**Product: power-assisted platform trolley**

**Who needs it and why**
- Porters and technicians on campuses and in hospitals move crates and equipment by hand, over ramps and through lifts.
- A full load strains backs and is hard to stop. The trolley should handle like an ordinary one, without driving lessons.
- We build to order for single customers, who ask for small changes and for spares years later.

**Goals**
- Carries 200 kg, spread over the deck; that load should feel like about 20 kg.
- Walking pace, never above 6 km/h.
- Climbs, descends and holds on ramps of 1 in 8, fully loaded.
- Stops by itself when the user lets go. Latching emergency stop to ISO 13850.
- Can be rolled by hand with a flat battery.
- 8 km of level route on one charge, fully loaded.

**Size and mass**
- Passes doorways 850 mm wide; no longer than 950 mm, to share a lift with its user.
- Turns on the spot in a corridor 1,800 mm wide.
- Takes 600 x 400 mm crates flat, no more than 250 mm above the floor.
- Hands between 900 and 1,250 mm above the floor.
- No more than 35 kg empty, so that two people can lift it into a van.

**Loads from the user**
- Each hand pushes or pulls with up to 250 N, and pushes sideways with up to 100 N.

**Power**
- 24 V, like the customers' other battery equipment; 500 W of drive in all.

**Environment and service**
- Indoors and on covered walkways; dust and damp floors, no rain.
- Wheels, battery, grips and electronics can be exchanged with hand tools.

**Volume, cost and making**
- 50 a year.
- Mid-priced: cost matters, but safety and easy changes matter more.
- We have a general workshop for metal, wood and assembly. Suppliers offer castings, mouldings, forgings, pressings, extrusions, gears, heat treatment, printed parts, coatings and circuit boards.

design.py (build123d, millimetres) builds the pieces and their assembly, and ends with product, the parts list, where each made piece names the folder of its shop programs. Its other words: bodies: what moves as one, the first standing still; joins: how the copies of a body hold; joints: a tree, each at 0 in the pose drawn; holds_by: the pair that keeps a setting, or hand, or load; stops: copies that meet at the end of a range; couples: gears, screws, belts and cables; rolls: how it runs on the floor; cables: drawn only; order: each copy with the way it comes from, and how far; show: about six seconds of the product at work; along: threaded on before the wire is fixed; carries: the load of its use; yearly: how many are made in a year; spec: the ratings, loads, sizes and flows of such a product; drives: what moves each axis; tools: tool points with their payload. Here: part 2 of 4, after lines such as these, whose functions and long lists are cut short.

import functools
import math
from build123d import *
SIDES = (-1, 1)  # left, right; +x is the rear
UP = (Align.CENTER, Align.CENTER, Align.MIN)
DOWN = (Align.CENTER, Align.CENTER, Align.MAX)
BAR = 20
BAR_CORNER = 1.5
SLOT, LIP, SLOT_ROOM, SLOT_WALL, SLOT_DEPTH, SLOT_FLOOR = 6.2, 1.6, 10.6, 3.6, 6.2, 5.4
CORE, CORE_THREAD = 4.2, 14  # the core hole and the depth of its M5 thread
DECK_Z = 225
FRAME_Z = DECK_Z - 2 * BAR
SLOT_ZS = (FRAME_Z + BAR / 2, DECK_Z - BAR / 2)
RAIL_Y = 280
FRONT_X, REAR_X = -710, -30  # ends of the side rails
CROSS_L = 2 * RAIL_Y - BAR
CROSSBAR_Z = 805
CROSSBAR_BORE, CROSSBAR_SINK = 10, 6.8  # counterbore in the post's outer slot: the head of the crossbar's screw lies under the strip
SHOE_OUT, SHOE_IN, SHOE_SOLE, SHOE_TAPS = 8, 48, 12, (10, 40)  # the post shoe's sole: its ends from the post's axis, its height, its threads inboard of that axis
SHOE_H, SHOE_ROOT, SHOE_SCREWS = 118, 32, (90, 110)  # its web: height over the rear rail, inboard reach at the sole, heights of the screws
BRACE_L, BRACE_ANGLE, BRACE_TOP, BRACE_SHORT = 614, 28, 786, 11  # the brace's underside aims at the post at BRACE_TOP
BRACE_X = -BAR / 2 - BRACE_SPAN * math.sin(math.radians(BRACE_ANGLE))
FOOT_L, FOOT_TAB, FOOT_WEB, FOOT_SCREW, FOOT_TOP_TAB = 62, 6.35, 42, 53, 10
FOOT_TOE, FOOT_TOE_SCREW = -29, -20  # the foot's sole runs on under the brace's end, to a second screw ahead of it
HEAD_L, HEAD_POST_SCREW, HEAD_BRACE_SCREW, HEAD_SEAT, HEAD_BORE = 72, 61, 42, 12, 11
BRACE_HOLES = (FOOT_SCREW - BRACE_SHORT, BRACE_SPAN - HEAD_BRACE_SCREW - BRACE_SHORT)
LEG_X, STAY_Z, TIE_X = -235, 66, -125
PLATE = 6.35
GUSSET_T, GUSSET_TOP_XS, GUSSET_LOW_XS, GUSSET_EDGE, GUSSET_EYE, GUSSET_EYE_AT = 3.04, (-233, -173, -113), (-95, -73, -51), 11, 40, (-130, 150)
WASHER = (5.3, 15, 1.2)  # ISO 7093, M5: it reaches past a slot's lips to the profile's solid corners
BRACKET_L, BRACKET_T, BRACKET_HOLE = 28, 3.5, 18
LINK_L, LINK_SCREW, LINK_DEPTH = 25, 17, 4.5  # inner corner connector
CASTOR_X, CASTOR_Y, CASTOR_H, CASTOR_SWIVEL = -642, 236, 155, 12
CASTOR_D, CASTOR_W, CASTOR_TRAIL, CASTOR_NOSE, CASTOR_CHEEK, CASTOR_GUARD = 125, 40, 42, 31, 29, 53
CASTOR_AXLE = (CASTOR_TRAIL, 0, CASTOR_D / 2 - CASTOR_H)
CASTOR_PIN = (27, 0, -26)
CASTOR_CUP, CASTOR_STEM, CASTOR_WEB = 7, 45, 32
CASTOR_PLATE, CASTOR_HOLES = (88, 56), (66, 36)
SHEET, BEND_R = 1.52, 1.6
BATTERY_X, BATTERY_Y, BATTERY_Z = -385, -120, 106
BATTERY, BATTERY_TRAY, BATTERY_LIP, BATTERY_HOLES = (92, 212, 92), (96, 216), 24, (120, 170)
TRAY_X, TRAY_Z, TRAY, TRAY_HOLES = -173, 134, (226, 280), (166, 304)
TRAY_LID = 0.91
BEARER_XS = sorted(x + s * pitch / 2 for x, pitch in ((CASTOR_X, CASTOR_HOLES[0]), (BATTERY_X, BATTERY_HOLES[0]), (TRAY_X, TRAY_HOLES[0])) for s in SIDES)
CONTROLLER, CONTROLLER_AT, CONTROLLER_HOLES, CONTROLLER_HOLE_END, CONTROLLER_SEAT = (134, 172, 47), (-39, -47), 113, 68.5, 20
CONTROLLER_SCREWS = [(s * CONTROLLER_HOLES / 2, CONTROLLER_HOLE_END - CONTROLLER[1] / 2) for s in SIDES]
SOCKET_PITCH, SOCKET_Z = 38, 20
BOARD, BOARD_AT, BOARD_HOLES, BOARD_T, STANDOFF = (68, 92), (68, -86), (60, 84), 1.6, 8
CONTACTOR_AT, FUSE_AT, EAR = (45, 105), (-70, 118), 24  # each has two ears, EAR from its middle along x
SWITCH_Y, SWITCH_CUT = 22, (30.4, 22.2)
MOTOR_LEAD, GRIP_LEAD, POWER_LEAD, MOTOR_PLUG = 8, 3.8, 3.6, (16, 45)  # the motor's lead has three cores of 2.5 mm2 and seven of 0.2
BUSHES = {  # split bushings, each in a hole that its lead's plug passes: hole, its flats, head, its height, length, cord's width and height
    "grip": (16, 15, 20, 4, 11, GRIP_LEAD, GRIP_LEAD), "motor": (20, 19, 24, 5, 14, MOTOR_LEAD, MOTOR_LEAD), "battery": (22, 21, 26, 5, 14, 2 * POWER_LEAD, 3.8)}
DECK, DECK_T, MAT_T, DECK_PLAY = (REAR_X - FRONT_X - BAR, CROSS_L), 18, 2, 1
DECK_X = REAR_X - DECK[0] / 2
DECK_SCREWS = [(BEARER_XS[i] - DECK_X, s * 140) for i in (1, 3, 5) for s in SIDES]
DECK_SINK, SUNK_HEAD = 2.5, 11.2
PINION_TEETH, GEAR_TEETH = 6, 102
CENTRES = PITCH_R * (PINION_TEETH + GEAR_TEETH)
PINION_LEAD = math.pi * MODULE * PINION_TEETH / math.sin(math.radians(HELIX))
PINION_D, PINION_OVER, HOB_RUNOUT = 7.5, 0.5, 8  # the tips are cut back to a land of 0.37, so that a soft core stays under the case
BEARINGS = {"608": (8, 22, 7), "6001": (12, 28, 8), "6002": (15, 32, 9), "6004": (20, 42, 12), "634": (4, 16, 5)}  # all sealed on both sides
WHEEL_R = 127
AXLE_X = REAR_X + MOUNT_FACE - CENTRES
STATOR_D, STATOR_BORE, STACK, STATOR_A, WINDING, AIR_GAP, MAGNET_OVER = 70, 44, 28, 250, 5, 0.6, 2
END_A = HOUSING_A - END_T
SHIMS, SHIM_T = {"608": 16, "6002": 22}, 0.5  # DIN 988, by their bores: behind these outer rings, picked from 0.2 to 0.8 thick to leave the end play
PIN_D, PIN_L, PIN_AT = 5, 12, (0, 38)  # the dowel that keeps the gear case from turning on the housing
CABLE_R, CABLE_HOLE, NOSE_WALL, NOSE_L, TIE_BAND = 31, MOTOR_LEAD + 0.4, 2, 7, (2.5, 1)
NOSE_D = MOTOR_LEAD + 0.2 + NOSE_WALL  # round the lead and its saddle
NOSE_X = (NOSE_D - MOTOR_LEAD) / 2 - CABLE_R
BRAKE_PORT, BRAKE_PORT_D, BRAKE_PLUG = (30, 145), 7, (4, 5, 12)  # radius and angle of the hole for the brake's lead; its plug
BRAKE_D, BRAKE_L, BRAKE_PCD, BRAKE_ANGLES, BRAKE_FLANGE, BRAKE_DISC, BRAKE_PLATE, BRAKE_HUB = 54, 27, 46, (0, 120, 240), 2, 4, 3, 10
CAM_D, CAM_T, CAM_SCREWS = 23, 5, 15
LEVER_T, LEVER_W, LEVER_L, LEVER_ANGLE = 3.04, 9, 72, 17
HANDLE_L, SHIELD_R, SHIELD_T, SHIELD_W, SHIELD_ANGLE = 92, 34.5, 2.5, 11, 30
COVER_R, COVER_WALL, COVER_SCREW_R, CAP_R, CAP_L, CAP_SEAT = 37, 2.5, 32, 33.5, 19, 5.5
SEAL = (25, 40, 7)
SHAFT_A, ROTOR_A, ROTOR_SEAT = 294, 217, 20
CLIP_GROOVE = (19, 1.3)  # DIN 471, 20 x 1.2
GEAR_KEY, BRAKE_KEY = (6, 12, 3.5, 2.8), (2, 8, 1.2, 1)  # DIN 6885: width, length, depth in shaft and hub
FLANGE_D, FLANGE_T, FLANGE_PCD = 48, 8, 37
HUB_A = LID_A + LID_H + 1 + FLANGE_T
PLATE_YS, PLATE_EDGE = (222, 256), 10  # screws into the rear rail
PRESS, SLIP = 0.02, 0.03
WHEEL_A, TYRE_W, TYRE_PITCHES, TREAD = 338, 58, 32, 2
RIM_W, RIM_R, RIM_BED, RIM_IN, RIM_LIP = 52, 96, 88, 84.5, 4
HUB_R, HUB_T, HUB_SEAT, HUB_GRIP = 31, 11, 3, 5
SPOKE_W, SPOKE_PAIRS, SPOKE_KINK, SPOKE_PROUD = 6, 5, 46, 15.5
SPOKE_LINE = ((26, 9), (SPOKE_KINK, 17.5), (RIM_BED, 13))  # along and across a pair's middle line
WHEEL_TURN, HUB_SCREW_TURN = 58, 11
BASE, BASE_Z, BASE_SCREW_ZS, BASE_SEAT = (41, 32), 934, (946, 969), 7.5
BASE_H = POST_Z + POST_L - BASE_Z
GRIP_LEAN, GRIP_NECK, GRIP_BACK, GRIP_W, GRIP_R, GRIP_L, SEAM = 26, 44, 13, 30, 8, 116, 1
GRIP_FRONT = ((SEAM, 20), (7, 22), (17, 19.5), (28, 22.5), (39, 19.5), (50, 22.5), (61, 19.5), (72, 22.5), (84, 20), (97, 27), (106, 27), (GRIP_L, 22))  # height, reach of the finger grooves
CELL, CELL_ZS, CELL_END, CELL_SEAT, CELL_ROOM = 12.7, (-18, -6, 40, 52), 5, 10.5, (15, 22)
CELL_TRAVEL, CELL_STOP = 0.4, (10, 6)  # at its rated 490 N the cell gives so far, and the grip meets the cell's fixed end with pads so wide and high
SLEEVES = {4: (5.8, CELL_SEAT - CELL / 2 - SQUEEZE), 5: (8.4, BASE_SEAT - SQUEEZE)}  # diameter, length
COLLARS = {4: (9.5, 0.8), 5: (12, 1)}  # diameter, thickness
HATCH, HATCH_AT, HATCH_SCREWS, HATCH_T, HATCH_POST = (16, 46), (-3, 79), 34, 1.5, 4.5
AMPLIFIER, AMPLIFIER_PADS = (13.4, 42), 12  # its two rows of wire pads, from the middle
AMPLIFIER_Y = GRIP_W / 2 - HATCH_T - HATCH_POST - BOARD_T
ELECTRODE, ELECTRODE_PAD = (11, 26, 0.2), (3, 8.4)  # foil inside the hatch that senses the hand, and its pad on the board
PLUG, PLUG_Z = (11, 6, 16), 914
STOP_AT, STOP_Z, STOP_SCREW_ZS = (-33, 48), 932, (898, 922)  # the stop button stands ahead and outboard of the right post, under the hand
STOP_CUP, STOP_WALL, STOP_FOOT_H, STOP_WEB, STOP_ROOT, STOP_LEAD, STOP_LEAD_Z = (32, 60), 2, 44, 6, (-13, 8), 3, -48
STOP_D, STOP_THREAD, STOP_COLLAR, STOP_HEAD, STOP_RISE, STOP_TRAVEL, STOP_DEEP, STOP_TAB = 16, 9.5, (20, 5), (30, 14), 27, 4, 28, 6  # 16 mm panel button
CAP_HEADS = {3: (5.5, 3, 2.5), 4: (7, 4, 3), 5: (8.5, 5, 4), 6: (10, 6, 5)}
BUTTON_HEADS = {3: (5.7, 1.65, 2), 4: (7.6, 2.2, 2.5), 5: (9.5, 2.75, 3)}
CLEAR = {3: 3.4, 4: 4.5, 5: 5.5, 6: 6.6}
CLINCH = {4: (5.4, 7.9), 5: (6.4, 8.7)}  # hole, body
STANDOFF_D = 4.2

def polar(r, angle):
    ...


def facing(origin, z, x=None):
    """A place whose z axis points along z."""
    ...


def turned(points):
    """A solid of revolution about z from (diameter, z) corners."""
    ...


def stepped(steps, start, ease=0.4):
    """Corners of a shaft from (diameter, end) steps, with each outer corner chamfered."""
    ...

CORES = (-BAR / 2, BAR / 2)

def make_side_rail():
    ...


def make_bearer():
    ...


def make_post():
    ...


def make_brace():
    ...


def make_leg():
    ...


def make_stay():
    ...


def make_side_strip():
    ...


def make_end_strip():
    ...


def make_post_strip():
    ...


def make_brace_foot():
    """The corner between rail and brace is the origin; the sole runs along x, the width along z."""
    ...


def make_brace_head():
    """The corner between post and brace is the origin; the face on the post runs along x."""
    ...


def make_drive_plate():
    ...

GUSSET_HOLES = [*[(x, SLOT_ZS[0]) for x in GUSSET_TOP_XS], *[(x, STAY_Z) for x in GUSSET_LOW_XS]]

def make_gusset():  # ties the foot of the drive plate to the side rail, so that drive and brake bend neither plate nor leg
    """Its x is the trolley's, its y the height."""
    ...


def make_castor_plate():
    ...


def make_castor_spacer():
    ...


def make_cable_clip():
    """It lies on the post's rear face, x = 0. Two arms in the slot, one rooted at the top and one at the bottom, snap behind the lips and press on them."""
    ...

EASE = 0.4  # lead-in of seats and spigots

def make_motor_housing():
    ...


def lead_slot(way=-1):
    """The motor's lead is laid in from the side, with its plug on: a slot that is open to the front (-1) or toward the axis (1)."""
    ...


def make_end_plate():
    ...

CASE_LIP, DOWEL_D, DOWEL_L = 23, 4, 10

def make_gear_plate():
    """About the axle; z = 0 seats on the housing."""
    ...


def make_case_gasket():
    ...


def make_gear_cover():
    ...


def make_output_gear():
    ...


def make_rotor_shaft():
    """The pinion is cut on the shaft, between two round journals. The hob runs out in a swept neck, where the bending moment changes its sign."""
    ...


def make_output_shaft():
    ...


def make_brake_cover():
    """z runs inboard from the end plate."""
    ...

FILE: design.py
def make_brake_cap():
    """z runs inboard from the cover; the lever swings in the notch at +x."""
    screws = [(0, s * COVER_SCREW_R) for s in SIDES]
    inner = CAP_R - COVER_WALL
    with BuildPart() as cap:
        Cylinder(CAP_R, CAP_L, align=UP)
        fillet(cap.edges().group_by(Axis.Z)[-1], 3)
        Cylinder(inner, CAP_L - COVER_WALL, align=UP, mode=Mode.SUBTRACT)
        with BuildPart():
            with Locations(*screws):
                Cylinder(5, CAP_L - 1, align=UP)
            Cylinder(CAP_R - 2, CAP_L, align=UP, mode=Mode.INTERSECT)
        with Locations(*screws):
            Cylinder(4, CAP_SEAT, align=UP)
            Hole(CLEAR[3] / 2)
        with Locations(*[(x, y, CAP_SEAT) for x, y in screws]):
            Cylinder(3.3, CAP_L, align=UP, mode=Mode.SUBTRACT)
        with BuildPart():  # the lead lies in an open trough, and is tied to a saddle at its end
            with Locations((-CABLE_R, 0)):
                Cylinder(CABLE_HOLE / 2 + NOSE_WALL, CAP_L - 1, align=UP)
            Cylinder(CAP_R - 2, CAP_L, align=UP, mode=Mode.INTERSECT)
        with BuildPart():
            with Locations((NOSE_X, 0, CAP_L + NOSE_L)):
                Cylinder(NOSE_D / 2, NOSE_L + 2, align=DOWN)
                Cylinder(NOSE_D / 2 + 0.5, 1, align=DOWN)
            split(bisect_by=Plane.YZ.offset(NOSE_X + 0.5))
        extrude(lead_slot(), amount=CAP_L + NOSE_L, mode=Mode.SUBTRACT)
        with Locations(*[(*polar(inner - 3, s * (LEVER_ANGLE + 13)), CAP_L - 2) for s in SIDES]):  # they back the lever's two stops
            Cylinder(4.5, CAP_L - 3, align=DOWN)
        with BuildSketch():
            edge = Vector(*polar(LEVER_W / 2, LEVER_ANGLE + 90))
            far = edge + Vector(*polar(2 * CAP_R, LEVER_ANGLE))
            Polygon(edge, (edge.X, -edge.Y), (far.X, -far.Y), far, align=None)
        extrude(amount=CAM_T + LEVER_T + 1, mode=Mode.SUBTRACT)
        with BuildSketch(Plane.XY.offset(CAP_L)):  # field for the rating plate
            with Locations((-9, 0)):
                RectangleRounded(18, 42, 2)
        extrude(amount=-0.6, mode=Mode.SUBTRACT)
    return cap.part


def make_release_lever():
    with BuildPart() as lever:
        with BuildSketch():
            Circle(CAM_D / 2 + 1)
            with Locations((LEVER_L / 2, 0)):
                RectangleRounded(LEVER_L, LEVER_W, 2)
            with Locations(*[(0, s * CAM_SCREWS / 2) for s in SIDES]):
                Circle(CLEAR[3] / 2, mode=Mode.SUBTRACT)
        extrude(amount=LEVER_T)
    return lever.part


def make_lever_handle():
    """About the motor's axis, centred on the lever's thickness."""
    with BuildPart() as handle:
        for x, wide, thick in ((SHIELD_R - 2, 16, SHIELD_W - 0.4), (SHIELD_R + 14, 13, 10), (HANDLE_L - 3, 14, 10.5), (HANDLE_L, 11, 8)):
            with BuildSketch(Plane.YZ.offset(x)):
                RectangleRounded(wide, thick, 3)
        loft(ruled=True)
        with BuildSketch():
            Circle(SHIELD_R + SHIELD_T)
            Polygon((0, 0), polar(2 * SHIELD_R, -SHIELD_ANGLE), polar(2 * SHIELD_R, SHIELD_ANGLE), align=None, mode=Mode.INTERSECT)
        extrude(amount=SHIELD_W / 2, both=True)
        Hole(SHIELD_R)
        Box(LEVER_L + 0.2, LEVER_W + 0.3, LEVER_T + 0.3, align=(Align.MIN, Align.CENTER, Align.CENTER), mode=Mode.SUBTRACT)
    return handle.part


RIM_LOW, RIM_TOP = WHEEL_A - RIM_W / 2 - HUB_A, WHEEL_A + RIM_W / 2 - HUB_A
RIM_FACE = [(2 * HUB_R, HUB_T), (2 * SPOKE_KINK, SPOKE_PROUD), (2 * RIM_IN, RIM_TOP)]
RIM_BACK = [(2 * RIM_IN + 2, RIM_LOW), (2 * RIM_IN, RIM_LOW + 1), (2 * RIM_IN, -HUB_SEAT), (FLANGE_D + 2 * EASE, -HUB_SEAT), (FLANGE_D, EASE - HUB_SEAT), (FLANGE_D, 0)]
RIM_EDGE = [(2 * RIM_R - 2, RIM_TOP), (2 * RIM_R, RIM_TOP - 1), (2 * RIM_R, RIM_TOP - RIM_LIP), (2 * RIM_BED, RIM_TOP - RIM_LIP), (2 * RIM_BED, RIM_LOW + RIM_LIP), (2 * RIM_R, RIM_LOW + RIM_LIP), (2 * RIM_R, RIM_LOW + 1), (2 * RIM_R - 2, RIM_LOW)]
HUB_HOLES = [polar(FLANGE_PCD / 2, HUB_SCREW_TURN + 120 * k) for k in range(3)]
WINDOW_R, HUB_COUNTERBORE = 2.9, 11


def rim_windows():
    """The ten openings between the five pairs of kinked spokes."""
    rises = [SPOKE_W / 2 * math.hypot(b[0] - a[0], b[1] - a[1]) / (b[0] - a[0]) for a, b in zip(SPOKE_LINE, SPOKE_LINE[1:])]
    rises = [rises[0], sum(rises) / 2, rises[1]]
    spoke = [*[(x, y - h) for (x, y), h in zip(SPOKE_LINE, rises)], *[(x, y + h) for (x, y), h in zip(SPOKE_LINE[::-1], rises[::-1])]]
    with BuildSketch(mode=Mode.PRIVATE) as windows:
        Circle(RIM_IN - 0.3)
        Circle(HUB_R, mode=Mode.SUBTRACT)
        with PolarLocations(0, SPOKE_PAIRS):
            Polygon(*spoke, align=None, mode=Mode.SUBTRACT)
            Polygon(*[(x, -y) for x, y in spoke[::-1]], align=None, mode=Mode.SUBTRACT)
        fillet(windows.vertices(), WINDOW_R)
    return windows.sketch


def make_rim():
    with BuildPart() as rim:
        add(turned([(0, HUB_T), *RIM_FACE, *RIM_EDGE, *RIM_BACK, (0, 0)]))
        extrude(rim_windows(), amount=RIM_W, both=True, mode=Mode.SUBTRACT)
        with Locations(*[(x, y, HUB_T) for x, y in HUB_HOLES]):
            CounterBoreHole(CLEAR[6] / 2, HUB_COUNTERBORE / 2, HUB_T - HUB_GRIP)
    return rim.part


# ---------------------------------------------------------------- grips

SEAM_AT = Location((BASE[0] / 2, 0, BASE_H), (0, -GRIP_LEAN, 0)) * Location((-GRIP_BACK, 0, GRIP_NECK))  # in the base
CELL_LOW, CELL_MIDDLE, CELL_TOP = CELL_ZS[0] - CELL_END, sum(CELL_ZS) / 4, CELL_ZS[-1] + CELL_END


def cell_pocket(low, high, pad):
    """Room round the load cell and for the lead, less the pad with two cheeks that the cell is screwed to and the stop in front of it."""
    with BuildPart(mode=Mode.PRIVATE) as room:
        with BuildSketch(Plane.XY.offset(low)):
            RectangleRounded(*CELL_ROOM, 2)
        extrude(amount=high - low)
        with BuildSketch(Plane.XY.offset(pad[0])):
            with Locations((1, 0)):
                Rectangle(CELL, 2 * CELL_ROOM[1], align=(Align.MIN, Align.CENTER))
            Rectangle(2 * CELL, CELL - 2)
            with Locations((CELL / 2, 0)):
                Rectangle(CELL + 0.3, CELL + 0.5, align=(Align.MAX, Align.CENTER), mode=Mode.SUBTRACT)
        extrude(amount=pad[1] - pad[0], mode=Mode.SUBTRACT)
    return room.part


def sunk_screw(size):
    """Hole for a sunk head that seats on z = 0, and for the collar and the sleeve under it."""
    (collar, depth), bore = COLLARS[size], SLEEVES[size][0] + 0.2
    return turned([(0, 8), (collar + 0.4, 8), (collar + 0.4, -depth), (bore, -depth), (bore, -9), (0, -9)])


def sleeve(size):
    """Its collar clamps the nylon, and its length limits the squeeze; the head seats on z = 0."""
    with BuildPart() as tube:
        for d, length in (SLEEVES[size], COLLARS[size]):
            Cylinder(d / 2, length, align=DOWN)
        Hole(CLEAR[size] / 2)
    return tube.part


def make_cell_sleeve():
    return sleeve(4)


def make_base_sleeve():
    return sleeve(5)


def make_grip_base():
    seam = Plane(SEAM_AT)
    with BuildPart() as base:
        with BuildSketch():
            RectangleRounded(*BASE, 3)
        extrude(amount=BASE_H)
        chamfer(base.edges().group_by(Axis.Z)[0], 1.5)
        with BuildSketch(Plane.XY.offset(BASE_H)):
            RectangleRounded(*BASE, 3)
        with BuildSketch(seam):
            RectangleRounded(2 * GRIP_BACK, GRIP_W, GRIP_R - 2)
        loft()
        with Locations((BAR / 2, 0)):  # the screws clamp the socket's rear wall to the post
            Box(BAR + 0.4, BAR + 0.4, BASE_H, align=(Align.MAX, Align.CENTER, Align.MIN), mode=Mode.SUBTRACT)
        with Locations(SEAM_AT):
            add(cell_pocket(CELL_LOW - 0.5, 1, (CELL_LOW - 1, 2)), mode=Mode.SUBTRACT)
        with Locations((-1, 0, BASE_H)):  # way for the lead into the post's slot
            Box(10, CELL_ROOM[1] - 0.4, 14, align=UP, mode=Mode.SUBTRACT)
        with Locations(*[SEAM_AT * facing((CELL_SEAT, 0, z), (1, 0, 0)) for z in CELL_ZS[:2]]):
            add(sunk_screw(4), mode=Mode.SUBTRACT)
        with Locations(*[facing((BAR / 2 + BASE_SEAT, 0, z - BASE_Z), (1, 0, 0)) for z in BASE_SCREW_ZS]):
            add(sunk_screw(5), mode=Mode.SUBTRACT)
    return base.part


@functools.cache
def grip_body():
    """The right grip: finger grooves in front, the hatch on its +y side."""
    x, z = HATCH_AT
    rows = []
    for (z0, a), (z1, b) in zip(GRIP_FRONT[:-2], GRIP_FRONT[1:-1]):
        rows += [(z0 + (z1 - z0) * t, a + (b - a) * t * t * (3 - 2 * t), 0) for t in (0, 1 / 3, 2 / 3)]
    (z0, a), (z1, b) = GRIP_FRONT[-2:]
    rows += [(z0 + (z1 - z0) * math.sin(t), b + (a - b) * math.cos(t), 4 * (1 - math.cos(t))) for t in map(math.radians, (0, 22, 44, 66, 84))]
    with BuildPart(mode=Mode.PRIVATE) as grip:
        for height, reach, inset in rows:
            with BuildSketch(Plane.XY.offset(height)):
                with Locations(((GRIP_BACK - inset - reach) / 2, 0)):
                    RectangleRounded(GRIP_BACK - inset + reach, GRIP_W - 2 * inset, GRIP_R - inset / 2)
        loft()
        add(cell_pocket(0, CELL_TOP + 1, (CELL_ZS[2] - 6, CELL_TOP + 2)), mode=Mode.SUBTRACT)
        with Locations(*[(s * (CELL / 2 + CELL_TRAVEL + 1), 0, SEAM) for s in SIDES]):  # overload stops
            Box(2, *CELL_STOP, align=UP)
        with BuildSketch(Plane.XZ.offset(-GRIP_W / 2 + HATCH_T)):
            with Locations(HATCH_AT):
                RectangleRounded(HATCH[0] + 0.5, HATCH[1] + 0.5, 3.2)
        extrude(amount=-2 * HATCH_T, mode=Mode.SUBTRACT)
        with BuildSketch(Plane.XZ.offset(-AMPLIFIER_Y)):
            with Locations(HATCH_AT):
                RectangleRounded(AMPLIFIER[0] + 0.8, AMPLIFIER[1] + 0.8, 2)
        extrude(amount=-GRIP_W / 2, mode=Mode.SUBTRACT)
        with Locations((x, -CELL_ROOM[1] / 2, z)):  # room under the board and the way to it
            Box(AMPLIFIER[0] - 1, CELL_ROOM[1], HATCH_SCREWS - 7, align=(Align.CENTER, Align.MIN, Align.CENTER), mode=Mode.SUBTRACT)
            Box(8, 9, z - CELL_TOP + 1, align=(Align.CENTER, Align.MIN, Align.MAX), mode=Mode.SUBTRACT)
        with Locations(*[facing((x, AMPLIFIER_Y, z + s * HATCH_SCREWS / 2), (0, 1, 0)) for s in SIDES]):
            Cylinder(1.7 / 2, 7, align=DOWN, mode=Mode.SUBTRACT)
        with Locations(*[facing((CELL_SEAT, 0, h), (1, 0, 0)) for h in CELL_ZS[2:]]):
            add(sunk_screw(4), mode=Mode.SUBTRACT)
    return grip.part


def make_right_grip():
    with BuildPart() as grip:
        add(grip_body())
    return grip.part


def make_left_grip():
    with BuildPart() as grip:
        add(mirror(grip_body(), Plane.XZ, mode=Mode.PRIVATE))
    return grip.part


def make_grip_hatch():
    """Its outer face lies on z = 0; two posts hold the amplifier board down."""
    with BuildPart() as hatch:
        with BuildSketch():
            RectangleRounded(*HATCH, 3)
        extrude(amount=-HATCH_T)
        with GridLocations(0, HATCH_SCREWS, 1, 2):
            Cylinder(2.6, HATCH_T + HATCH_POST, align=DOWN)
            Hole(2.5 / 2)
    return hatch.part


def make_amplifier_board():
    with BuildPart() as board:
        with BuildSketch():
            RectangleRounded(*AMPLIFIER, 2)
            with GridLocations(0, HATCH_SCREWS, 1, 2):
                Circle(2.4 / 2, mode=Mode.SUBTRACT)
        extrude(amount=BOARD_T)
    return board.part


def make_stop_housing():
    """About the post's axis; the button's panel lies on z = 0, and the foot is screwed to the post's front slot."""
    (d, length), arm = STOP_CUP, Vector(STOP_ROOT) - Vector(STOP_AT)
    with BuildPart() as housing:
        with BuildSketch(Plane.YZ.offset(-BAR / 2)):
            with Locations((0, -STOP_FOOT_H / 2)):
                RectangleRounded(BAR, STOP_FOOT_H, 1)
            with Locations(*[(0, z - STOP_Z) for z in STOP_SCREW_ZS]):
                Circle(SLEEVES[5][0] / 2 + 0.1, mode=Mode.SUBTRACT)
        extrude(amount=COLLARS[5][1] - BASE_SEAT)
        with Locations(facing(STOP_AT, (0, 0, 1), arm)):
            Box(arm.length, STOP_WEB, STOP_FOOT_H, align=(Align.MIN, Align.CENTER, Align.MAX))
            Cylinder(d / 2, length, align=DOWN)
            Hole((STOP_D + 0.2) / 2)
        with Locations((*STOP_AT, -STOP_WALL)):
            Cylinder(d / 2 - STOP_WALL, length, align=DOWN, mode=Mode.SUBTRACT)
        with Locations(facing((*STOP_AT, STOP_LEAD_Z), arm)):
            Cylinder(STOP_LEAD / 2 + 0.2, d, align=UP, mode=Mode.SUBTRACT)
    return housing.part


# ---------------------------------------------------------------- bought units

def tyre_body(inset):
    bed, lip, side = (RIM_BED - 0.3, RIM_W / 2 - RIM_LIP), (RIM_R, RIM_W / 2 + 1), (WHEEL_R - 20, TYRE_W / 2)
    shoulder = (WHEEL_R - 7 - inset, TYRE_W / 2 - 9)
    with BuildPart(mode=Mode.PRIVATE) as body:
        with BuildSketch(Plane.XZ):
            with BuildLine():
                ThreePointArc((shoulder[0], -shoulder[1]), (WHEEL_R - inset, 0), shoulder)
                for s in SIDES:
                    ThreePointArc((shoulder[0], s * shoulder[1]), (WHEEL_R - 12.5 - inset, s * (TYRE_W / 2 - 3 - inset / 3)), (side[0], s * side[1]))
                    Polyline(*[(r, s * z) for r, z in (side, (104.5, side[1]), (104, side[1] + 0.6), (100.5, side[1] + 0.6), (100, side[1] - 0.5), lip, (RIM_R, bed[1]), bed, (bed[0], 0))])
            make_face()
        revolve(axis=Axis.Z)
    return body.part


def make_tyre():
    """Solid tyre with a leaf tread."""
    leaf, rib = ((-20, 31), (-17, 21), (-4, 12), (18, 5)), ((-10.5, 16.5), (3, 19), (6.5, 22))
    with BuildPart(mode=Mode.PRIVATE) as grooves:
        with BuildSketch(Plane.YZ.offset(WHEEL_R + 1)):
            for line in (leaf, rib):
                for s in SIDES:
                    for (u0, v0), (u1, v1) in zip(line, line[1:]):
                        with Locations(Location(((u0 + u1) / 2, s * (v0 + v1) / 2), math.degrees(math.atan2(s * (v1 - v0), u1 - u0)))):
                            Rectangle(math.hypot(u1 - u0, v1 - v0) + 0.6, 1.6)
        extrude(amount=-19)
        add(tyre_body(TREAD), mode=Mode.SUBTRACT)
    with BuildPart() as tyre:
        add(tyre_body(0))
        with PolarLocations(0, TYRE_PITCHES):
            add(grooves.part, mode=Mode.SUBTRACT)
    return tyre.part


def make_castor_head():
    with BuildPart() as head:
        add(turned([(0, CASTOR_STEM), (10, CASTOR_STEM), (12, CASTOR_STEM - 1), (12, 0), (42, 0), (46, -2), (46, -CASTOR_CUP), (12, -CASTOR_CUP), (12, -16), (22, -16), (22, -20), (0, -20)]))
    return head.part


def make_castor_fork():
    x, _, z = CASTOR_AXLE
    top, hood, cheek = -CASTOR_CUP - 0.05, 76, CASTOR_CHEEK
    with BuildPart() as fork:
        with BuildSketch(Plane.XY.offset(top)) as plan:
            Circle(CASTOR_NOSE)
            Polygon((0, -CASTOR_NOSE), (x / 2, -cheek), (hood, -cheek), (hood, cheek), (x / 2, cheek), (0, CASTOR_NOSE), align=None)
            fillet(plan.vertices().group_by(Axis.X)[-1], 7)
        extrude(amount=z - top - 30)
        fillet(fork.edges().group_by(Axis.Z)[-1], 3.5)
        with BuildSketch(Plane.XZ):
            Polygon((-CASTOR_NOSE - 1, 0), (-CASTOR_NOSE - 1, z + 22), (x - 12, z - 24), (x + 25, z + 10), (x + 16, z + 34), (hood - 2, z + 60), (hood + 1, z + 66), (hood + 1, 0), align=None)
        extrude(amount=2 * cheek, both=True, mode=Mode.INTERSECT)
        with Locations(facing(CASTOR_AXLE, (0, 1, 0))):
            Cylinder(CASTOR_D / 2 + 2.5, CASTOR_W + 4, mode=Mode.SUBTRACT)
        with BuildSketch(Plane.XY.offset(z)):  # domed thread guards
            for s in SIDES:
                with BuildLine():
                    Polyline((x + 26, s * (cheek + 0.5)), (x, s * (cheek + 0.5)), (x, s * CASTOR_WEB / 2), (x + CASTOR_GUARD, s * CASTOR_WEB / 2), (x + CASTOR_GUARD, s * CASTOR_W / 2))
                    ThreePointArc((x + CASTOR_GUARD, s * CASTOR_W / 2), (x + 42, s * (cheek - 3)), (x + 26, s * (cheek + 0.5)))
                make_face()
        revolve(axis=Axis(CASTOR_AXLE, (0, 1, 0)))
        with Locations(facing(CASTOR_AXLE, (0, 1, 0))):
            Cylinder(4, 2 * cheek)
        add(turned([(0, 0), (12.1, 0), (12.1, -15.9), (22.4, -15.9), (22.4, -20.1), (0, -20.1)]), mode=Mode.SUBTRACT)
        with Locations(*[facing((CASTOR_PIN[0], s * cheek, CASTOR_PIN[2]), (0, s, 0)) for s in SIDES]):
            Cylinder(5.5, 4, mode=Mode.SUBTRACT)
    return fork.part


def make_castor_wheel():
    with BuildPart() as wheel:
        Cylinder(CASTOR_D / 2, CASTOR_W)
        fillet(wheel.edges().filter_by(GeomType.CIRCLE), 8)
        Hole(CASTOR_GUARD + 0.8)
        Cylinder(CASTOR_GUARD + 0.8, CASTOR_WEB - 0.2)
        Hole(4.05)
    return wheel.part


def make_castor_hub_cap():
    with BuildPart() as cap:
        add(turned([(0, 0), (47, 0), (45, 1.2), (30, 2), (0, 2.3)]))
    return cap.part


def make_castor_pin_cap():
    with BuildPart() as cap:
        add(turned([(0, -2), (11, -2), (11, 0.3), (9, 0.8), (0, 0.8)]))
    return cap.part


POLE_TEETH, POLES = 12, 10


def make_stator_stack():
    with BuildPart() as stack:
        with BuildSketch():
            Circle(STATOR_D / 2)
            Circle(STATOR_BORE / 2, mode=Mode.SUBTRACT)
            with PolarLocations(STATOR_BORE / 2, POLE_TEETH, 180 / POLE_TEETH):
                Rectangle(3, 2, mode=Mode.SUBTRACT)
                Polygon((1.5, -2.6), (9, -4.4), (9, 4.4), (1.5, 2.6), align=None, mode=Mode.SUBTRACT)
        extrude(amount=STACK)
    return stack.part


def make_stator_windings():
    """Twelve coils, each round one tooth, joined by their crossovers."""
    with BuildPart(mode=Mode.PRIVATE) as coil:
        with BuildSketch(Plane.YZ.offset(STATOR_BORE / 2 + 2)):
            with Locations((0, STACK / 2)):
                RectangleRounded(12, STACK + 2 * WINDING - 2, 4)
                Rectangle(7.8, STACK, mode=Mode.SUBTRACT)
        extrude(amount=5.6)
    with BuildPart() as windings:
        with PolarLocations(0, POLE_TEETH):
            add(coil.part)
        add(turned([(52, -WINDING), (58, -WINDING), (58, 2 - WINDING), (52, 2 - WINDING)]))
    return windings.part


def make_hall_board():
    """Half a ring on the windings, with three sensors beside the magnets' ends."""
    with BuildPart() as board:
        with BuildSketch(Plane.XY.offset(-WINDING)):
            Circle(31)
            Circle(STATOR_BORE / 2 + 0.3, mode=Mode.SUBTRACT)
            Rectangle(STATOR_D, STATOR_D, align=(Align.MIN, Align.CENTER), mode=Mode.SUBTRACT)
        extrude(amount=-1.2)
        with Locations((0, 0, -WINDING)):
            with PolarLocations(STATOR_BORE / 2 + 1, 3, 180 - 240 / POLES, 480 / POLES, endpoint=True):
                Box(1.2, 3, WINDING - 0.3, align=UP)
    return board.part


def make_magnet_rotor():
    outer = STATOR_BORE / 2 - AIR_GAP
    with BuildPart() as rotor:
        with BuildSketch(Plane.XY.offset(-MAGNET_OVER)):
            Circle(outer)
            Circle(ROTOR_SEAT / 2, mode=Mode.SUBTRACT)
            with PolarLocations(outer, POLES):
                Rectangle(5, 0.8, mode=Mode.SUBTRACT)
            with PolarLocations(14.5, POLES, 180 / POLES):
                Circle(2, mode=Mode.SUBTRACT)
        extrude(amount=STACK + 2 * MAGNET_OVER)
    return rotor.part


BRAKE_BOLTS = [polar(BRAKE_PCD / 2, a) for a in BRAKE_ANGLES]
ARMATURE_Z = BRAKE_FLANGE + BRAKE_DISC


def make_brake_body():
    """Friction flange, three sleeves and the coil body; z runs inboard."""
    coil = ARMATURE_Z + BRAKE_PLATE + 0.2
    with BuildPart() as body:
        Cylinder(BRAKE_D / 2, BRAKE_FLANGE, align=UP)
        with Locations((0, 0, coil)):
            Cylinder(BRAKE_D / 2, BRAKE_L - coil, align=UP)
        chamfer(body.edges().group_by(Axis.Z)[-1], 0.6)
        with Locations(*BRAKE_BOLTS):
            Cylinder(5.5 / 2, coil, align=UP)
            Hole(3.2 / 2)
        Hole(15 / 2)
        with Locations((0, 0, BRAKE_L - 8)):
            Cylinder(9.6, 2.2, align=UP, mode=Mode.SUBTRACT)
    return body.part


def make_brake_armature():
    with BuildPart() as plate:
        with BuildSketch(Plane.XY.offset(ARMATURE_Z)):
            Circle(BRAKE_D / 2 - 0.3)
            Circle(15 / 2, mode=Mode.SUBTRACT)
            with Locations(*BRAKE_BOLTS):
                Circle(5.7 / 2, mode=Mode.SUBTRACT)
        extrude(amount=BRAKE_PLATE)
    return plate.part


def make_brake_disc():
    with BuildPart() as disc:
        with Locations((0, 0, BRAKE_FLANGE)):
            Cylinder(BRAKE_PCD / 2 - 3.5, BRAKE_DISC, align=UP)
            Cylinder(7, BRAKE_HUB, align=UP)
        Hole(BEARINGS["608"][0] / 2 + 0.01)
        Box(BEARINGS["608"][0] / 2 + BRAKE_KEY[3], BRAKE_KEY[0], BRAKE_L, align=(Align.MIN, Align.CENTER, Align.MIN), mode=Mode.SUBTRACT)
    return disc.part


def make_release_cam():
    with BuildPart() as cam:
        add(turned([(0, -7.9), (19, -7.9), (19, -5.9), (14.9, -5.9), (14.9, 0), (CAM_D, 0), (CAM_D, CAM_T), (0, CAM_T)]))
        with Locations(*[(0, s * CAM_SCREWS / 2, CAM_T) for s in SIDES]):
            Hole(3 / 2, CAM_T)
    return cam.part


def race(size):
    bore, outside, _ = BEARINGS[size]
    return round(bore + 0.318 * (outside - bore), 1)


def make_inner_ring(size):
    bore, _, width = BEARINGS[size]
    with BuildPart() as ring:
        Cylinder(race(size) / 2, width, align=UP)
        Hole(bore / 2)
    return ring.part


def make_outer_ring(size):
    _, outside, width = BEARINGS[size]
    with BuildPart() as ring:
        Cylinder(outside / 2, width, align=UP)
        chamfer(ring.edges().filter_by(GeomType.CIRCLE), 0.3)
        Hole(race(size) / 2 + 0.3)
    return ring.part


def make_shaft_seal():
    """The air side lies on z = 0."""
    bore, outside, width = SEAL
    case = [(0.93, 0), (1, 0.1), (1, 0.9), (0.93, 1), (0.76, 1), (0.72, 0.95), (0.72, 0.28)]
    lip = [(0.3, 0.28), (0.25, 0.42), (0.3, 0.56), (0.36, 0.8), (0.3, 0.95), (0.23, 0.95), (0, 0.72), (0.205, 0.28), (0.22, 0)]
    with BuildPart() as ring:
        add(turned([*[(bore + a * (outside - bore), b * width) for a, b in case], *[(bore + 2 * a * width, b * width) for a, b in lip]]))
    return ring.part


def make_circlip():
    inner, lug, gap = CLIP_GROOVE[0] / 2, 4, 3.6
    with BuildPart() as ring:
        with BuildSketch():
            with Locations((0, 0.5)):
                Circle(inner + 2.1)
            with Locations((0, -0.6 * inner)):
                Rectangle(gap + 2 * lug, inner + lug, align=(Align.CENTER, Align.MAX))
            Circle(inner + lug, mode=Mode.INTERSECT)
            Circle(inner, mode=Mode.SUBTRACT)
            Rectangle(gap, inner + 2 * lug, align=(Align.CENTER, Align.MAX), mode=Mode.SUBTRACT)
            with Locations(*[(s * (gap + lug) / 2, -10.9) for s in SIDES]):
                Circle(1, mode=Mode.SUBTRACT)
        extrude(amount=1.2)
    return ring.part


def make_key(size):
    with BuildPart() as key:
        with BuildSketch():
            SlotOverall(size[1], size[0])
        extrude(amount=size[0])
        chamfer(key.edges().group_by(Axis.Z)[0] + key.edges().group_by(Axis.Z)[-1], size[0] / 20)
    return key.part


def make_dowel(d, length):
    with BuildPart() as pin:
        add(turned([(0, 0), *stepped([(d, length)], 0), (0, length)]))
    return pin.part


def make_washer(bore, outside, thick):
    with BuildPart() as washer:
        Cylinder(outside / 2, thick, align=UP)
        Hole(bore / 2)
    return washer.part


def cell_half(low, high):
    """Half of a parallel beam with a double bore; it senses along x."""
    with BuildPart(mode=Mode.PRIVATE) as half:
        with Locations((0, 0, low)):
            Box(CELL, CELL, high - low, align=UP)
        with Locations(*[facing((0, 0, CELL_MIDDLE + s * 4), (0, 1, 0)) for s in SIDES]):
            Hole(4.6)
        with Locations(*[facing((0, 0, z), (1, 0, 0)) for z in CELL_ZS if low < z < high]):
            Hole(4 / 2)
    return half.part


def make_load_cell():
    with BuildPart() as cell:
        add(cell_half(CELL_LOW, CELL_MIDDLE))
    return cell.part


def make_load_cell_head():
    with BuildPart() as head:
        add(cell_half(CELL_MIDDLE + 0.04, CELL_TOP))
    return head.part


def make_inline_plug():
    with BuildPart() as plug:
        Box(*PLUG)
        chamfer(plug.edges().filter_by(Axis.Y).group_by(Axis.Z)[-1], 3)
        with Locations((0, PLUG[1] / 2, -2)):
            Box(4, 3, 8)  # latch
    return plug.part


def make_brake_plug():
    with BuildPart() as plug:
        Box(*BRAKE_PLUG, align=UP)
        chamfer(plug.edges().filter_by(Axis.Z).group_by(Axis.X)[-1], 1)
    return plug.part

def make_touch_electrode():
    with BuildPart() as foil:
        Box(*ELECTRODE, align=DOWN)
    return foil.part


def make_stop_body():
    with BuildPart() as body:
        Cylinder(STOP_COLLAR[0] / 2, STOP_COLLAR[1], align=UP)
        fillet(body.edges().group_by(Axis.Z)[-1], 1.2)
        Cylinder(STOP_D / 2, STOP_THREAD, align=DOWN)
        with Locations((0, 0, STOP_COLLAR[1])):
            Hole(6.7, STOP_TRAVEL + 1)
    return body.part


def make_stop_head():
    with BuildPart() as head:
        with Locations((0, 0, STOP_RISE)):
            Cylinder(STOP_HEAD[0] / 2, STOP_HEAD[1], align=DOWN)
        fillet(head.edges().group_by(Axis.Z)[-1], STOP_HEAD[1] / 2)
        fillet(head.edges().group_by(Axis.Z)[0], 1.5)
        with Locations((0, 0, STOP_COLLAR[1] - 1)):
            Cylinder(6.6, STOP_HEAD[1], align=UP)
    return head.part


def make_stop_nut():
    with BuildPart() as nut:
        with BuildSketch(Plane.XY.offset(-STOP_WALL)):
            Circle(STOP_COLLAR[0] / 2)
            with PolarLocations(STOP_COLLAR[0] / 2, 12):
                Circle(1, mode=Mode.SUBTRACT)
            Circle(STOP_D / 2, mode=Mode.SUBTRACT)
        extrude(amount=-4)
    return nut.part


STOP_TABS = (8.8, 13.3)


def make_stop_contacts():
    with BuildPart() as contacts:
        with BuildSketch(Plane.XY.offset(-STOP_THREAD)):
            RectangleRounded(STOP_COLLAR[0], STOP_COLLAR[0], 2)
        extrude(amount=-6)
        with Locations((0, 0, -STOP_DEEP)):
            with GridLocations(STOP_TABS[0], 0, 2, 1):
                Box(8.5, 17.8, STOP_DEEP - STOP_THREAD, align=UP)
            with GridLocations(*STOP_TABS, 2, 2):
                Box(2.8, 0.5, STOP_TAB, align=DOWN)
    return contacts.part


def make_tube_plug():
    """Its shoulder lies on z = 0; the ribs are drawn as they sit."""
    d, bore = STOP_CUP[0], STOP_CUP[0] - 2 * STOP_WALL + 2 * PRESS
    with BuildPart() as plug:
        add(turned([(0, -3), (d - 3, -3), (d, -1.5), (d, 0), (bore, 0), (bore, 6), (bore - 1.6, 7), (bore - 4, 7), (bore - 4, -1), (0, -1)]))
    return plug.part


BATTERY_LEAD_Z = 50


def make_battery():
    with BuildPart() as pack:
        Box(*BATTERY, align=UP)
        fillet(pack.edges(), 4)
        with Locations(facing((0, BATTERY[1] / 2, BATTERY_LEAD_Z), (0, 1, 0))):
            Cylinder(10, 10, align=UP)  # keyed plug of the two power leads
    return pack.part


def make_controller():
    wide, long, high = CONTROLLER
    with BuildPart() as case:
        with BuildSketch():
            RectangleRounded(wide, long, 12)
        extrude(amount=high)
        chamfer(case.edges().group_by(Axis.Z)[-1], 2)
        with BuildSketch(Plane.XY.offset(high)):  # the lid's four fields
            RectangleRounded(wide - 36, long - 24, 4)
            Rectangle(2 * long, 10, rotation=54, mode=Mode.SUBTRACT)
            Rectangle(2 * long, 10, rotation=-54, mode=Mode.SUBTRACT)
        extrude(amount=-2, mode=Mode.SUBTRACT)
        with Locations(*[(s * wide / 2, CONTROLLER_SCREWS[0][1] + k * 10, 0) for s in SIDES for k in range(-5, 6) if abs(k) > 1]):
            Box(16, 5, 14, align=UP, mode=Mode.SUBTRACT)  # cooling ribs
        with Locations(*[(x, y, high) for x, y in CONTROLLER_SCREWS]):
            CounterBoreHole(3, 6, high - CONTROLLER_SEAT)
        with Locations(*[facing((k * SOCKET_PITCH, long / 2, SOCKET_Z), (0, 1, 0)) for k in (-1, 0, 1)]):
            Cylinder(11, 8, align=UP)
        with Locations(facing((wide / 2, long / 2 - 30, SOCKET_Z + 8), (1, 0, 0))):
            Cylinder(6, 4, align=UP)  # command socket
    return case.part


EAR_T, CONTACTOR, FUSE, TERMINALS, TERMINAL_H = 3, (30, 30, 28), (34, 30, 16), 18, 5
FUSE_WAYS = {"control": -10, "charge": 0, "drives": 10}  # the outlets of the three fuses, along y


def eared(size, outlets=(0,)):
    """A block on a foot with two ears; on top its feed at -x and its outlets at +x."""
    with BuildPart(mode=Mode.PRIVATE) as unit:
        with BuildSketch():
            SlotCenterToCenter(2 * EAR, 12)
            with GridLocations(2 * EAR, 0, 2, 1):
                Circle(CLEAR[4] / 2, mode=Mode.SUBTRACT)
        extrude(amount=EAR_T)
        with BuildSketch():
            RectangleRounded(*size[:2], 3)
        extrude(amount=size[2])
        with Locations((-TERMINALS / 2, 0), *[(TERMINALS / 2, y) for y in outlets]):
            Cylinder(3, size[2] + TERMINAL_H, align=UP)
    return unit.part


def make_contactor():
    with BuildPart() as contactor:
        add(eared(CONTACTOR))
    return contactor.part


def make_fuse_block():
    with BuildPart() as block:
        add(eared(FUSE, FUSE_WAYS.values()))
    return block.part


SWITCH_RIM, SWITCH_DEPTH, ROCKER_PIVOT, ROCKER_THROW = 2.2, 17, 2.5, 14


def make_switch_housing():
    long, wide = SWITCH_CUT[0] - 0.5, SWITCH_CUT[1] - 0.3
    with BuildPart() as housing:
        with BuildSketch():
            RectangleRounded(32, 25, 1)
        extrude(amount=SWITCH_RIM)
        Box(long, wide, SWITCH_DEPTH, align=DOWN)
        with BuildSketch(Plane.XZ):  # snap wedges
            Polygon((long / 2, -SHEET - 0.05), (long / 2, -11), (long / 2 + 0.75, -SHEET - 0.1), align=None)
            mirror(about=Plane.YZ)
        extrude(amount=5, both=True)
        with Locations((0, 0, -5)):
            Box(long - 2, wide - 1.4, 10, align=UP, mode=Mode.SUBTRACT)
        with Locations((0, 0, -SWITCH_DEPTH), (10, 0, -SWITCH_DEPTH)):
            Box(0.8, 6.3, 9, align=DOWN)
    return housing.part


def make_switch_rocker():
    half = SWITCH_CUT[0] / 2 - 1.9
    with BuildPart() as rocker:
        with BuildSketch(Plane.XZ):
            Polygon((-half, -1), (0, -5), (half, -1), (half, ROCKER_PIVOT), (0, ROCKER_PIVOT), (-half, 6), align=None)
        extrude(amount=SWITCH_CUT[1] / 2 - 0.9, both=True)
    return rocker.part


def make_charge_socket():
    with BuildPart() as socket:
        add(turned([(0, -8), (6.3, -8), (6.3, 2), (13, 2), (13.8, 1.5), (13.8, 0), (12, 0), (12, -14), (0, -14)]))
        with Locations((0, 0, -8)):
            Cylinder(1.2, 9, align=UP)
        with Locations(*[(0, y, -14) for y in (-4, 0, 4)]):
            Box(2.2, 0.4, 4.5, align=DOWN)
    return socket.part


def hex_nut(bore, flats, height):
    with BuildPart(mode=Mode.PRIVATE) as nut:
        with BuildSketch():
            RegularPolygon(flats / 2, 6, major_radius=False)
        extrude(amount=height)
        add(turned([(bore, 0), (flats, 0), (1.2 * flats, 0.075 * flats), (1.2 * flats, height - 0.075 * flats), (flats, height), (bore, height)]), mode=Mode.INTERSECT)
    return nut.part


def make_socket_nut():
    with BuildPart() as nut:
        add(hex_nut(12, 14, 4.3))
    return nut.part


def make_castor_nut():
    with BuildPart() as nut:
        add(hex_nut(12, 18, 10.8))
        add(turned([(12, 10.8), (16.9, 10.8), (14.4, 14.4), (12, 14.4)]))
    return nut.part


def make_bush(kind):
    """Its head seats on z = 0; the ridges that grip the cord are left out."""
    hole, flats, head, high, length, wide, thick = BUSHES[kind]
    neck = -SHEET - 0.08
    with BuildPart() as bush:
        add(turned([(0, 0), (hole - 0.2, 0), (hole - 0.2, neck), (hole + 1, neck), (hole - 1.8, high - length), (0, high - length)]))
        Box(2 * hole, flats - 0.2, 2 * length, mode=Mode.INTERSECT)
        with BuildSketch():
            Circle(head / 2)
            Rectangle(head, flats + 2.4, mode=Mode.INTERSECT)
        extrude(amount=high)
        with BuildSketch():
            RectangleRounded(wide + 0.1, thick + 0.1, thick / 2)
        extrude(amount=length, both=True, mode=Mode.SUBTRACT)
        Box(2 * hole, 0.3, length, align=DOWN, mode=Mode.SUBTRACT)
    return bush.part


def make_motor_plug():
    """Plug and socket, mated."""
    d, length = MOTOR_PLUG
    with BuildPart() as plug:
        add(turned([(0, 0), (d - 4, 0), (d, 9), (d, length / 2 - 0.5), (d - 1, length / 2), (d, length / 2 + 0.5), (d, length - 9), (d - 4, length), (0, length)]))
    return plug.part


def make_cable_tie():
    wide, thick = TIE_BAND
    with BuildPart() as tie:
        Cylinder(NOSE_D / 2 + thick, wide)
        with Locations((NOSE_D / 2 + 0.2, 0, 0)):
            Box(3.6, 5, 4.7, align=(Align.MIN, Align.CENTER, Align.CENTER))
        Hole(NOSE_D / 2)
    return tie.part


def make_end_cap():
    with BuildPart() as cap:
        with BuildSketch():
            RectangleRounded(BAR, 2 * BAR, BAR_CORNER)
        extrude(amount=2.5)
        chamfer(cap.edges().group_by(Axis.Z)[-1], 0.6)
        with Locations(*[(0, y) for y in CORES]):
            Cylinder((CORE + 0.04) / 2, 6, align=DOWN)
    return cap.part


def make_corner_bracket():
    """Its soles lie on z = 0 and x = 0."""
    with BuildPart() as bracket:
        with BuildSketch(Plane.XZ):
            Polygon((1, 0), (BRACKET_L, 0), (BRACKET_L, BRACKET_T), (BRACKET_T, BRACKET_L), (0, BRACKET_L), (0, 1), align=None)
        extrude(amount=BAR / 2 - 0.2, both=True)
        with Locations((BRACKET_T, 0, BRACKET_T)):
            Box(BRACKET_L, BAR - 5, BRACKET_L, align=(Align.MIN, Align.CENTER, Align.MIN), mode=Mode.SUBTRACT)
        with Locations((BRACKET_HOLE, 0, 0), facing((0, 0, BRACKET_HOLE), (1, 0, 0))):
            Hole(CLEAR[5] / 2)
    return bracket.part


def make_inner_connector():
    """It lies in the slots under z = 0 and behind x = 0."""
    neck, body, end = SLOT - 0.4, SLOT_ROOM - 2, LINK_L
    with BuildPart() as link:
        with BuildSketch(Plane.XZ):
            Polygon((0, 0), (0, end), (-LINK_DEPTH, end), (-LINK_DEPTH, -LINK_DEPTH), (end, -LINK_DEPTH), (end, 0), align=None)
        extrude(amount=neck / 2, both=True)
        with BuildSketch(Plane.XZ):
            with Locations((1, -LINK_DEPTH)):
                Rectangle(end - 1, LINK_DEPTH - LIP, align=Align.MIN)
            with Locations((-LINK_DEPTH, 1)):
                Rectangle(LINK_DEPTH - LIP, end - 1, align=Align.MIN)
        extrude(amount=body / 2, both=True)
        with Locations((LINK_SCREW, 0, 0), facing((0, 0, LINK_SCREW), (1, 0, 0))):
            Hole(4 / 2)
    return link.part


def make_slot_nut():
    """Its sprung ball bears on the slot's floor and keeps it where it is set; the slot runs along x."""
    half = [(2.9, 1.3), (2.9, 0), (5, 0), (5, -2.1), (3.5, -3.6)]
    with BuildPart() as nut:
        with BuildSketch(Plane.YZ.offset(-4.5)):
            Polygon(*[(-u, v) for u, v in half], *half[::-1], align=None)
        extrude(amount=13)
        Hole(5 / 2)
        with Locations((5.8, 0, LIP - SLOT_DEPTH + 1.5)):
            Sphere(1.5)
    return nut.part


def screw(size, length, head, key, socket):
    """A shank down from z = 0 under a head of (diameter, z) corners, with a hexagon socket."""
    with BuildPart() as part:
        add(turned([(0, -length), (0.76 * size, -length), (size, 0.12 * size - length), *head, (0, head[-1][1])]))
        with BuildSketch(Plane.XY.offset(head[-1][1])):
            RegularPolygon(key / 2, 6, major_radius=False)
        extrude(amount=-socket, mode=Mode.SUBTRACT)
    return part.part


def make_cap_screw(size, length):
    d, h, key = CAP_HEADS[size]
    return screw(size, length, [(size, 0), (d, 0), (d, 0.9 * h), (0.9 * d, h)], key, 0.55 * h)


def make_button_screw(size, length):
    d, h, key = BUTTON_HEADS[size]
    return screw(size, length, [(size, 0), (d, 0), (d, 0.15 * h), (0.9 * d, 0.4 * h), (0.7 * d, 0.75 * h), (0.42 * d, h)], key, 0.6 * h)


def make_deck_screw():
    return screw(5, 20, [(5, -3.1), (SUNK_HEAD, 0)], 3, 2.2)


def make_set_screw():
    return screw(4, 6, [(4, 0)], 2, 2.3)


def make_hatch_screw():
    with BuildPart() as part:
        add(turned([(0, -13), (0.4, -13), (2.2, -11.2), (2.2, 0), (4.2, 0), (4.2, 1.1), (2.8, 1.8), (0, 1.8)]))
        with Locations((0, 0, 1.8)):
            Box(2.2, 0.5, 1.8, mode=Mode.SUBTRACT)
            Box(0.5, 2.2, 1.8, mode=Mode.SUBTRACT)
    return part.part


def make_clinch_nut(size):
    hole, body = CLINCH[size]
    with BuildPart() as nut:
        add(turned([(size, -0.9), (hole, -0.9), (hole, 0), (body, 0), (body, 2), (size, 2)]))
    return nut.part


def make_standoff():
    with BuildPart() as post:
        Cylinder(STANDOFF_D / 2, STANDOFF, align=UP)
        Hole(3 / 2)
    return post.part


# ---------------------------------------------------------------- places

X, Y, Z = Vector(1, 0, 0), Vector(0, 1, 0), Vector(0, 0, 1)
RAIL_Z, INNER_Y, OUTER_Y = FRAME_Z + BAR, RAIL_Y - BAR / 2, RAIL_Y + BAR / 2
BRACE_WAY = Vector(math.sin(math.radians(BRACE_ANGLE)), 0, math.cos(math.radians(BRACE_ANGLE)))
BRACE_OUT = Y.cross(BRACE_WAY) * -1  # from the brackets toward the brace
FLIP = Rot(180, 0, 0)
DRIVES = [Location((AXLE_X, 0, WHEEL_R), (-s * 90, 0, 0)) for s in SIDES]
MOTORS = [d * Pos(CENTRES, 0, 0) for d in DRIVES]
BRAKES = [m * Pos(0, 0, END_A) * FLIP for m in MOTORS]
LEVERS = [b * Rot(0, 0, -s * LEVER_ANGLE) * Pos(0, 0, BRAKE_L) for b, s in zip(BRAKES, SIDES)]
WHEEL_SPIN = WHEEL_TURN + HUB_SCREW_TURN  # of the output shaft, gear and key
WHEELS = [d * Pos(0, 0, HUB_A) * Rot(0, 0, WHEEL_TURN) for d in DRIVES]
OUTPUTS = [d * Rot(0, 0, WHEEL_SPIN) for d in DRIVES]
PINION_SPIN = (180 - 180 / PINION_TEETH + (180 - WHEEL_SPIN) * GEAR_TEETH / PINION_TEETH - 360 * PINION_OVER / PINION_LEAD) % (360 / PINION_TEETH)  # a gap faces a tooth
CASTORS = [Location((CASTOR_X, s * CASTOR_Y, CASTOR_H), (0, 0, CASTOR_SWIVEL)) for s in SIDES]
BASES = [Pos(0, s * RAIL_Y, BASE_Z) for s in SIDES]
GRIPS = [b * SEAM_AT for b in BASES]
HATCHES = [g * facing((HATCH_AT[0], s * GRIP_W / 2, HATCH_AT[1]), Y * s, X * -s) for g, s in zip(GRIPS, SIDES)]
TRAY_AT = Pos(TRAY_X, 0, TRAY_Z)
STOP_POST = Pos(0, RAIL_Y, STOP_Z)
STOP_BUTTON = STOP_POST * Pos(STOP_AT)
ROTORS = [m * Rot(0, 0, PINION_SPIN) for m in MOTORS]
BRAKE_PLUGS = [m * Rot(0, 0, BRAKE_PORT[1]) * Pos(BRAKE_PORT[0], 0, END_A - 3) * FLIP for m in MOTORS]
FLOOR_AT = TRAY_AT * Pos(0, 0, SHEET)
BATTERY_AT = Pos(BATTERY_X, BATTERY_Y, BATTERY_Z)
MOTOR_PLUGS = [facing((AXLE_X + CENTRES - CABLE_R, -100, WHEEL_R), -Y), facing((-110, 150, WHEEL_R), X)]  # z points toward the drive
LEG_BRACKETS = [facing((LEG_X + BAR / 2, s * RAIL_Y, FRAME_Z), -Z, X) for s in SIDES]
TIE_BRACKETS = [facing((TIE_X - BAR / 2, s * INNER_Y, STAY_Z), Y * -s, -X) for s in SIDES]
SHOES = [facing((-BAR / 2, s * RAIL_Y, DECK_Z), -X, -Y) for s in SIDES]
LINKS = [facing((0, s * INNER_Y, CROSSBAR_Z + k * BAR / 2), Z * k, Y * -s) for s in SIDES for k in SIDES]


def soles(place, hole):
    """The two faces under an angle piece at its screws: z points out of the profile, x along the slot."""
    return [place * Pos(hole, 0, 0), place * facing((0, 0, hole), X, Z)]


SEATS = {  # where a screw enters a slot, and how thick the piece under its head is
    "drive plate": ([facing((REAR_X, s * y, z), -X, Y) for s in SIDES for y in PLATE_YS for z in SLOT_ZS], PLATE),
    "castor plate": ([facing((CASTOR_X + i * CASTOR_HOLES[0] / 2, s * CASTOR_Y + j * CASTOR_HOLES[1] / 2, FRAME_Z), -Z, Y) for s in SIDES for i in SIDES for j in SIDES], PLATE),
    "brace foot": ([facing((BRACE_X + x, s * RAIL_Y, DECK_Z), Z, X) for s in SIDES for x in (FOOT_SCREW, FOOT_TOE_SCREW)], FOOT_TAB),
    "brace head": ([facing((-BAR / 2, s * RAIL_Y, BRACE_TOP - HEAD_POST_SCREW), -X, Z) for s in SIDES], FOOT_TAB),
    "shoe": ([facing((-BAR / 2, s * RAIL_Y, DECK_Z + h), -X, Z) for s in SIDES for h in SHOE_SCREWS], PLATE),
    "grip base": ([facing((BAR / 2, s * RAIL_Y, z), X, Z) for s in SIDES for z in BASE_SCREW_ZS], BASE_SEAT),
    "stop": ([facing((-BAR / 2, RAIL_Y, z), -X, Z) for z in STOP_SCREW_ZS], BASE_SEAT),
    "gusset": ([facing((x, s * INNER_Y, z), Y * -s, X) for s in SIDES for x, z in GUSSET_HOLES], GUSSET_T),
    "bracket": ([p for b in LEG_BRACKETS + TIE_BRACKETS for p in soles(b, BRACKET_HOLE)], BRACKET_T),
    "battery tray": ([facing((BATTERY_X + i * BATTERY_HOLES[0] / 2, BATTERY_Y + j * BATTERY_HOLES[1] / 2, FRAME_Z), -Z, Y) for i in SIDES for j in SIDES], SHEET),
    "tray": ([facing((TRAY_X + i * TRAY_HOLES[0] / 2, j * TRAY_HOLES[1] / 2, FRAME_Z), -Z, Y) for i in SIDES for j in SIDES], SHEET + TRAY_LID),
    "deck": ([facing((DECK_X + x, y, RAIL_Z), Z, Y) for x, y in DECK_SCREWS], DECK_T - DECK_SINK),
}


def heads(*keys):
    return {key: [p * Pos(0, 0, SEATS[key][1]) for p in SEATS[key][0]] for key in keys}


def sunk(point, out):
    """A screw in the end of a profile, its head behind the lips of the slot that it meets."""
    return facing(Vector(point) + out * LIP, out)


OVER_SLOTS = {  # where a screw's head would bear on the lips of a slot: a washer lies under it
    "leg": [facing((LEG_X - BAR / 2, s * RAIL_Y, STAY_Z), -X) for s in SIDES],
    "brace": [facing(Vector(BRACE_X, s * RAIL_Y, DECK_Z) + BRACE_WAY * (BRACE_SHORT + h) + BRACE_OUT * BAR, BRACE_OUT) for s in SIDES for h in BRACE_HOLES],
    "post": [facing((BAR / 2, s * RAIL_Y, z), X) for s in SIDES for z in SLOT_ZS],  # through post and rear rail into the side rail's cores
    "shoe": [facing((REAR_X + BAR / 2, s * (RAIL_Y - u), FRAME_Z), -Z) for s in SIDES for u in SHOE_TAPS],  # up through the rear rail into the shoe's sole
}


def on_washers(*keys):
    return {key: [p * Pos(0, 0, WASHER[2]) for p in OVER_SLOTS[key]] for key in keys}


FASTENERS = {  # piece: its places, by what they fasten
    "Slot nut": {key: [p * Pos(0, 0, -LIP) for p in places] for key, (places, _) in SEATS.items()},
    "Frame screw": {
        "front rail": [sunk((FRONT_X + BAR / 2, s * INNER_Y, z), Y * s) for s in SIDES for z in SLOT_ZS],
        "bearer": [sunk((x, s * INNER_Y, SLOT_ZS[0]), Y * s) for x in BEARER_XS for s in SIDES],
        "tie bar": [sunk((TIE_X, s * INNER_Y, STAY_Z), Y * s) for s in SIDES],
        "leg": [sunk((LEG_X, s * RAIL_Y, FRAME_Z), Z) for s in SIDES],
        **heads("drive plate", "castor plate", "brace foot", "grip base", "stop", "shoe")},
    "Wedge screw": heads("brace head"),  # its tip enters the post's core, so that the brace can't slide
    "Washer": OVER_SLOTS,
    "Long screw": on_washers("leg", "brace"),
    "Post screw with thread lock": on_washers("post", "shoe"),
    "Crossbar screw with thread lock": {"crossbar": [facing((0, s * (OUTER_Y - CROSSBAR_SINK), CROSSBAR_Z), Y * s) for s in SIDES]},  # through the post into the crossbar's core
    "Base sleeve": heads("grip base", "stop"),
    "Stay screw": {"stay": [facing((REAR_X, s * RAIL_Y, STAY_Z), X) for s in SIDES]},
    "Bracket screw": heads("bracket", "gusset", "tray"),
    "Tray screw": heads("battery tray"),
    "Deck screw": heads("deck"),
}


def places(piece):
    return [p for group in FASTENERS[piece].values() for p in group]


def across(x, z, length=CROSS_L):
    """A profile that runs from left to right."""
    return facing((x, -length / 2, z), Y, -X)


def on_face(origin, way, out):
    """A slot strip that runs along way on a face that looks along out."""
    return facing(origin, way, out.cross(way))


if __name__ == "__main__":
    side_rail, bearer, post, brace, leg, stay = make_side_rail(), make_bearer(), make_post(), make_brace(), make_leg(), make_stay()
    side_strip, end_strip, post_strip, clip, end_cap = make_side_strip(), make_end_strip(), make_post_strip(), make_cable_clip(), make_end_cap()
    brace_foot, brace_head, bracket, link = make_brace_foot(), make_brace_head(), make_corner_bracket(), make_inner_connector()
    drive_plate, castor_plate, spacer, castor_nut = make_drive_plate(), make_castor_plate(), make_castor_spacer(), make_castor_nut()
    castor_head, castor_fork, castor_wheel, hub_cap, pin_cap = make_castor_head(), make_castor_fork(), make_castor_wheel(), make_castor_hub_cap(), make_castor_pin_cap()
    housing, end_plate, gear_plate, gasket, gear_cover = make_motor_housing(), make_end_plate(), make_gear_plate(), make_case_gasket(), make_gear_cover()
    stack, windings, hall_board, magnets = make_stator_stack(), make_stator_windings(), make_hall_board(), make_magnet_rotor()
    rotor_shaft, gear, output_shaft, rim, tyre = make_rotor_shaft(), make_output_gear(), make_output_shaft(), make_rim(), make_tyre()
    brake_body, armature, brake_disc, cam = make_brake_body(), make_brake_armature(), make_brake_disc(), make_release_cam()
    brake_cover, brake_cap, lever, handle = make_brake_cover(), make_brake_cap(), make_release_lever(), make_lever_handle()
    inner, outer = {k: make_inner_ring(k) for k in BEARINGS}, {k: make_outer_ring(k) for k in BEARINGS}
    seal, circlip, gear_key, brake_key, dowel = make_shaft_seal(), make_circlip(), make_key(GEAR_KEY), make_key(BRAKE_KEY), make_dowel(DOWEL_D, DOWEL_L)
    gusset, washer, pin, electrode, brake_plug = make_gusset(), make_washer(*WASHER), make_dowel(PIN_D, PIN_L), make_touch_electrode(), make_brake_plug()
    shims = {k: make_washer(bore, BEARINGS[k][1] - 0.1, SHIM_T) for k, bore in SHIMS.items()}
    base, cell, cell_head, hatch, amplifier, plug = make_grip_base(), make_load_cell(), make_load_cell_head(), make_grip_hatch(), make_amplifier_board(), make_inline_plug()
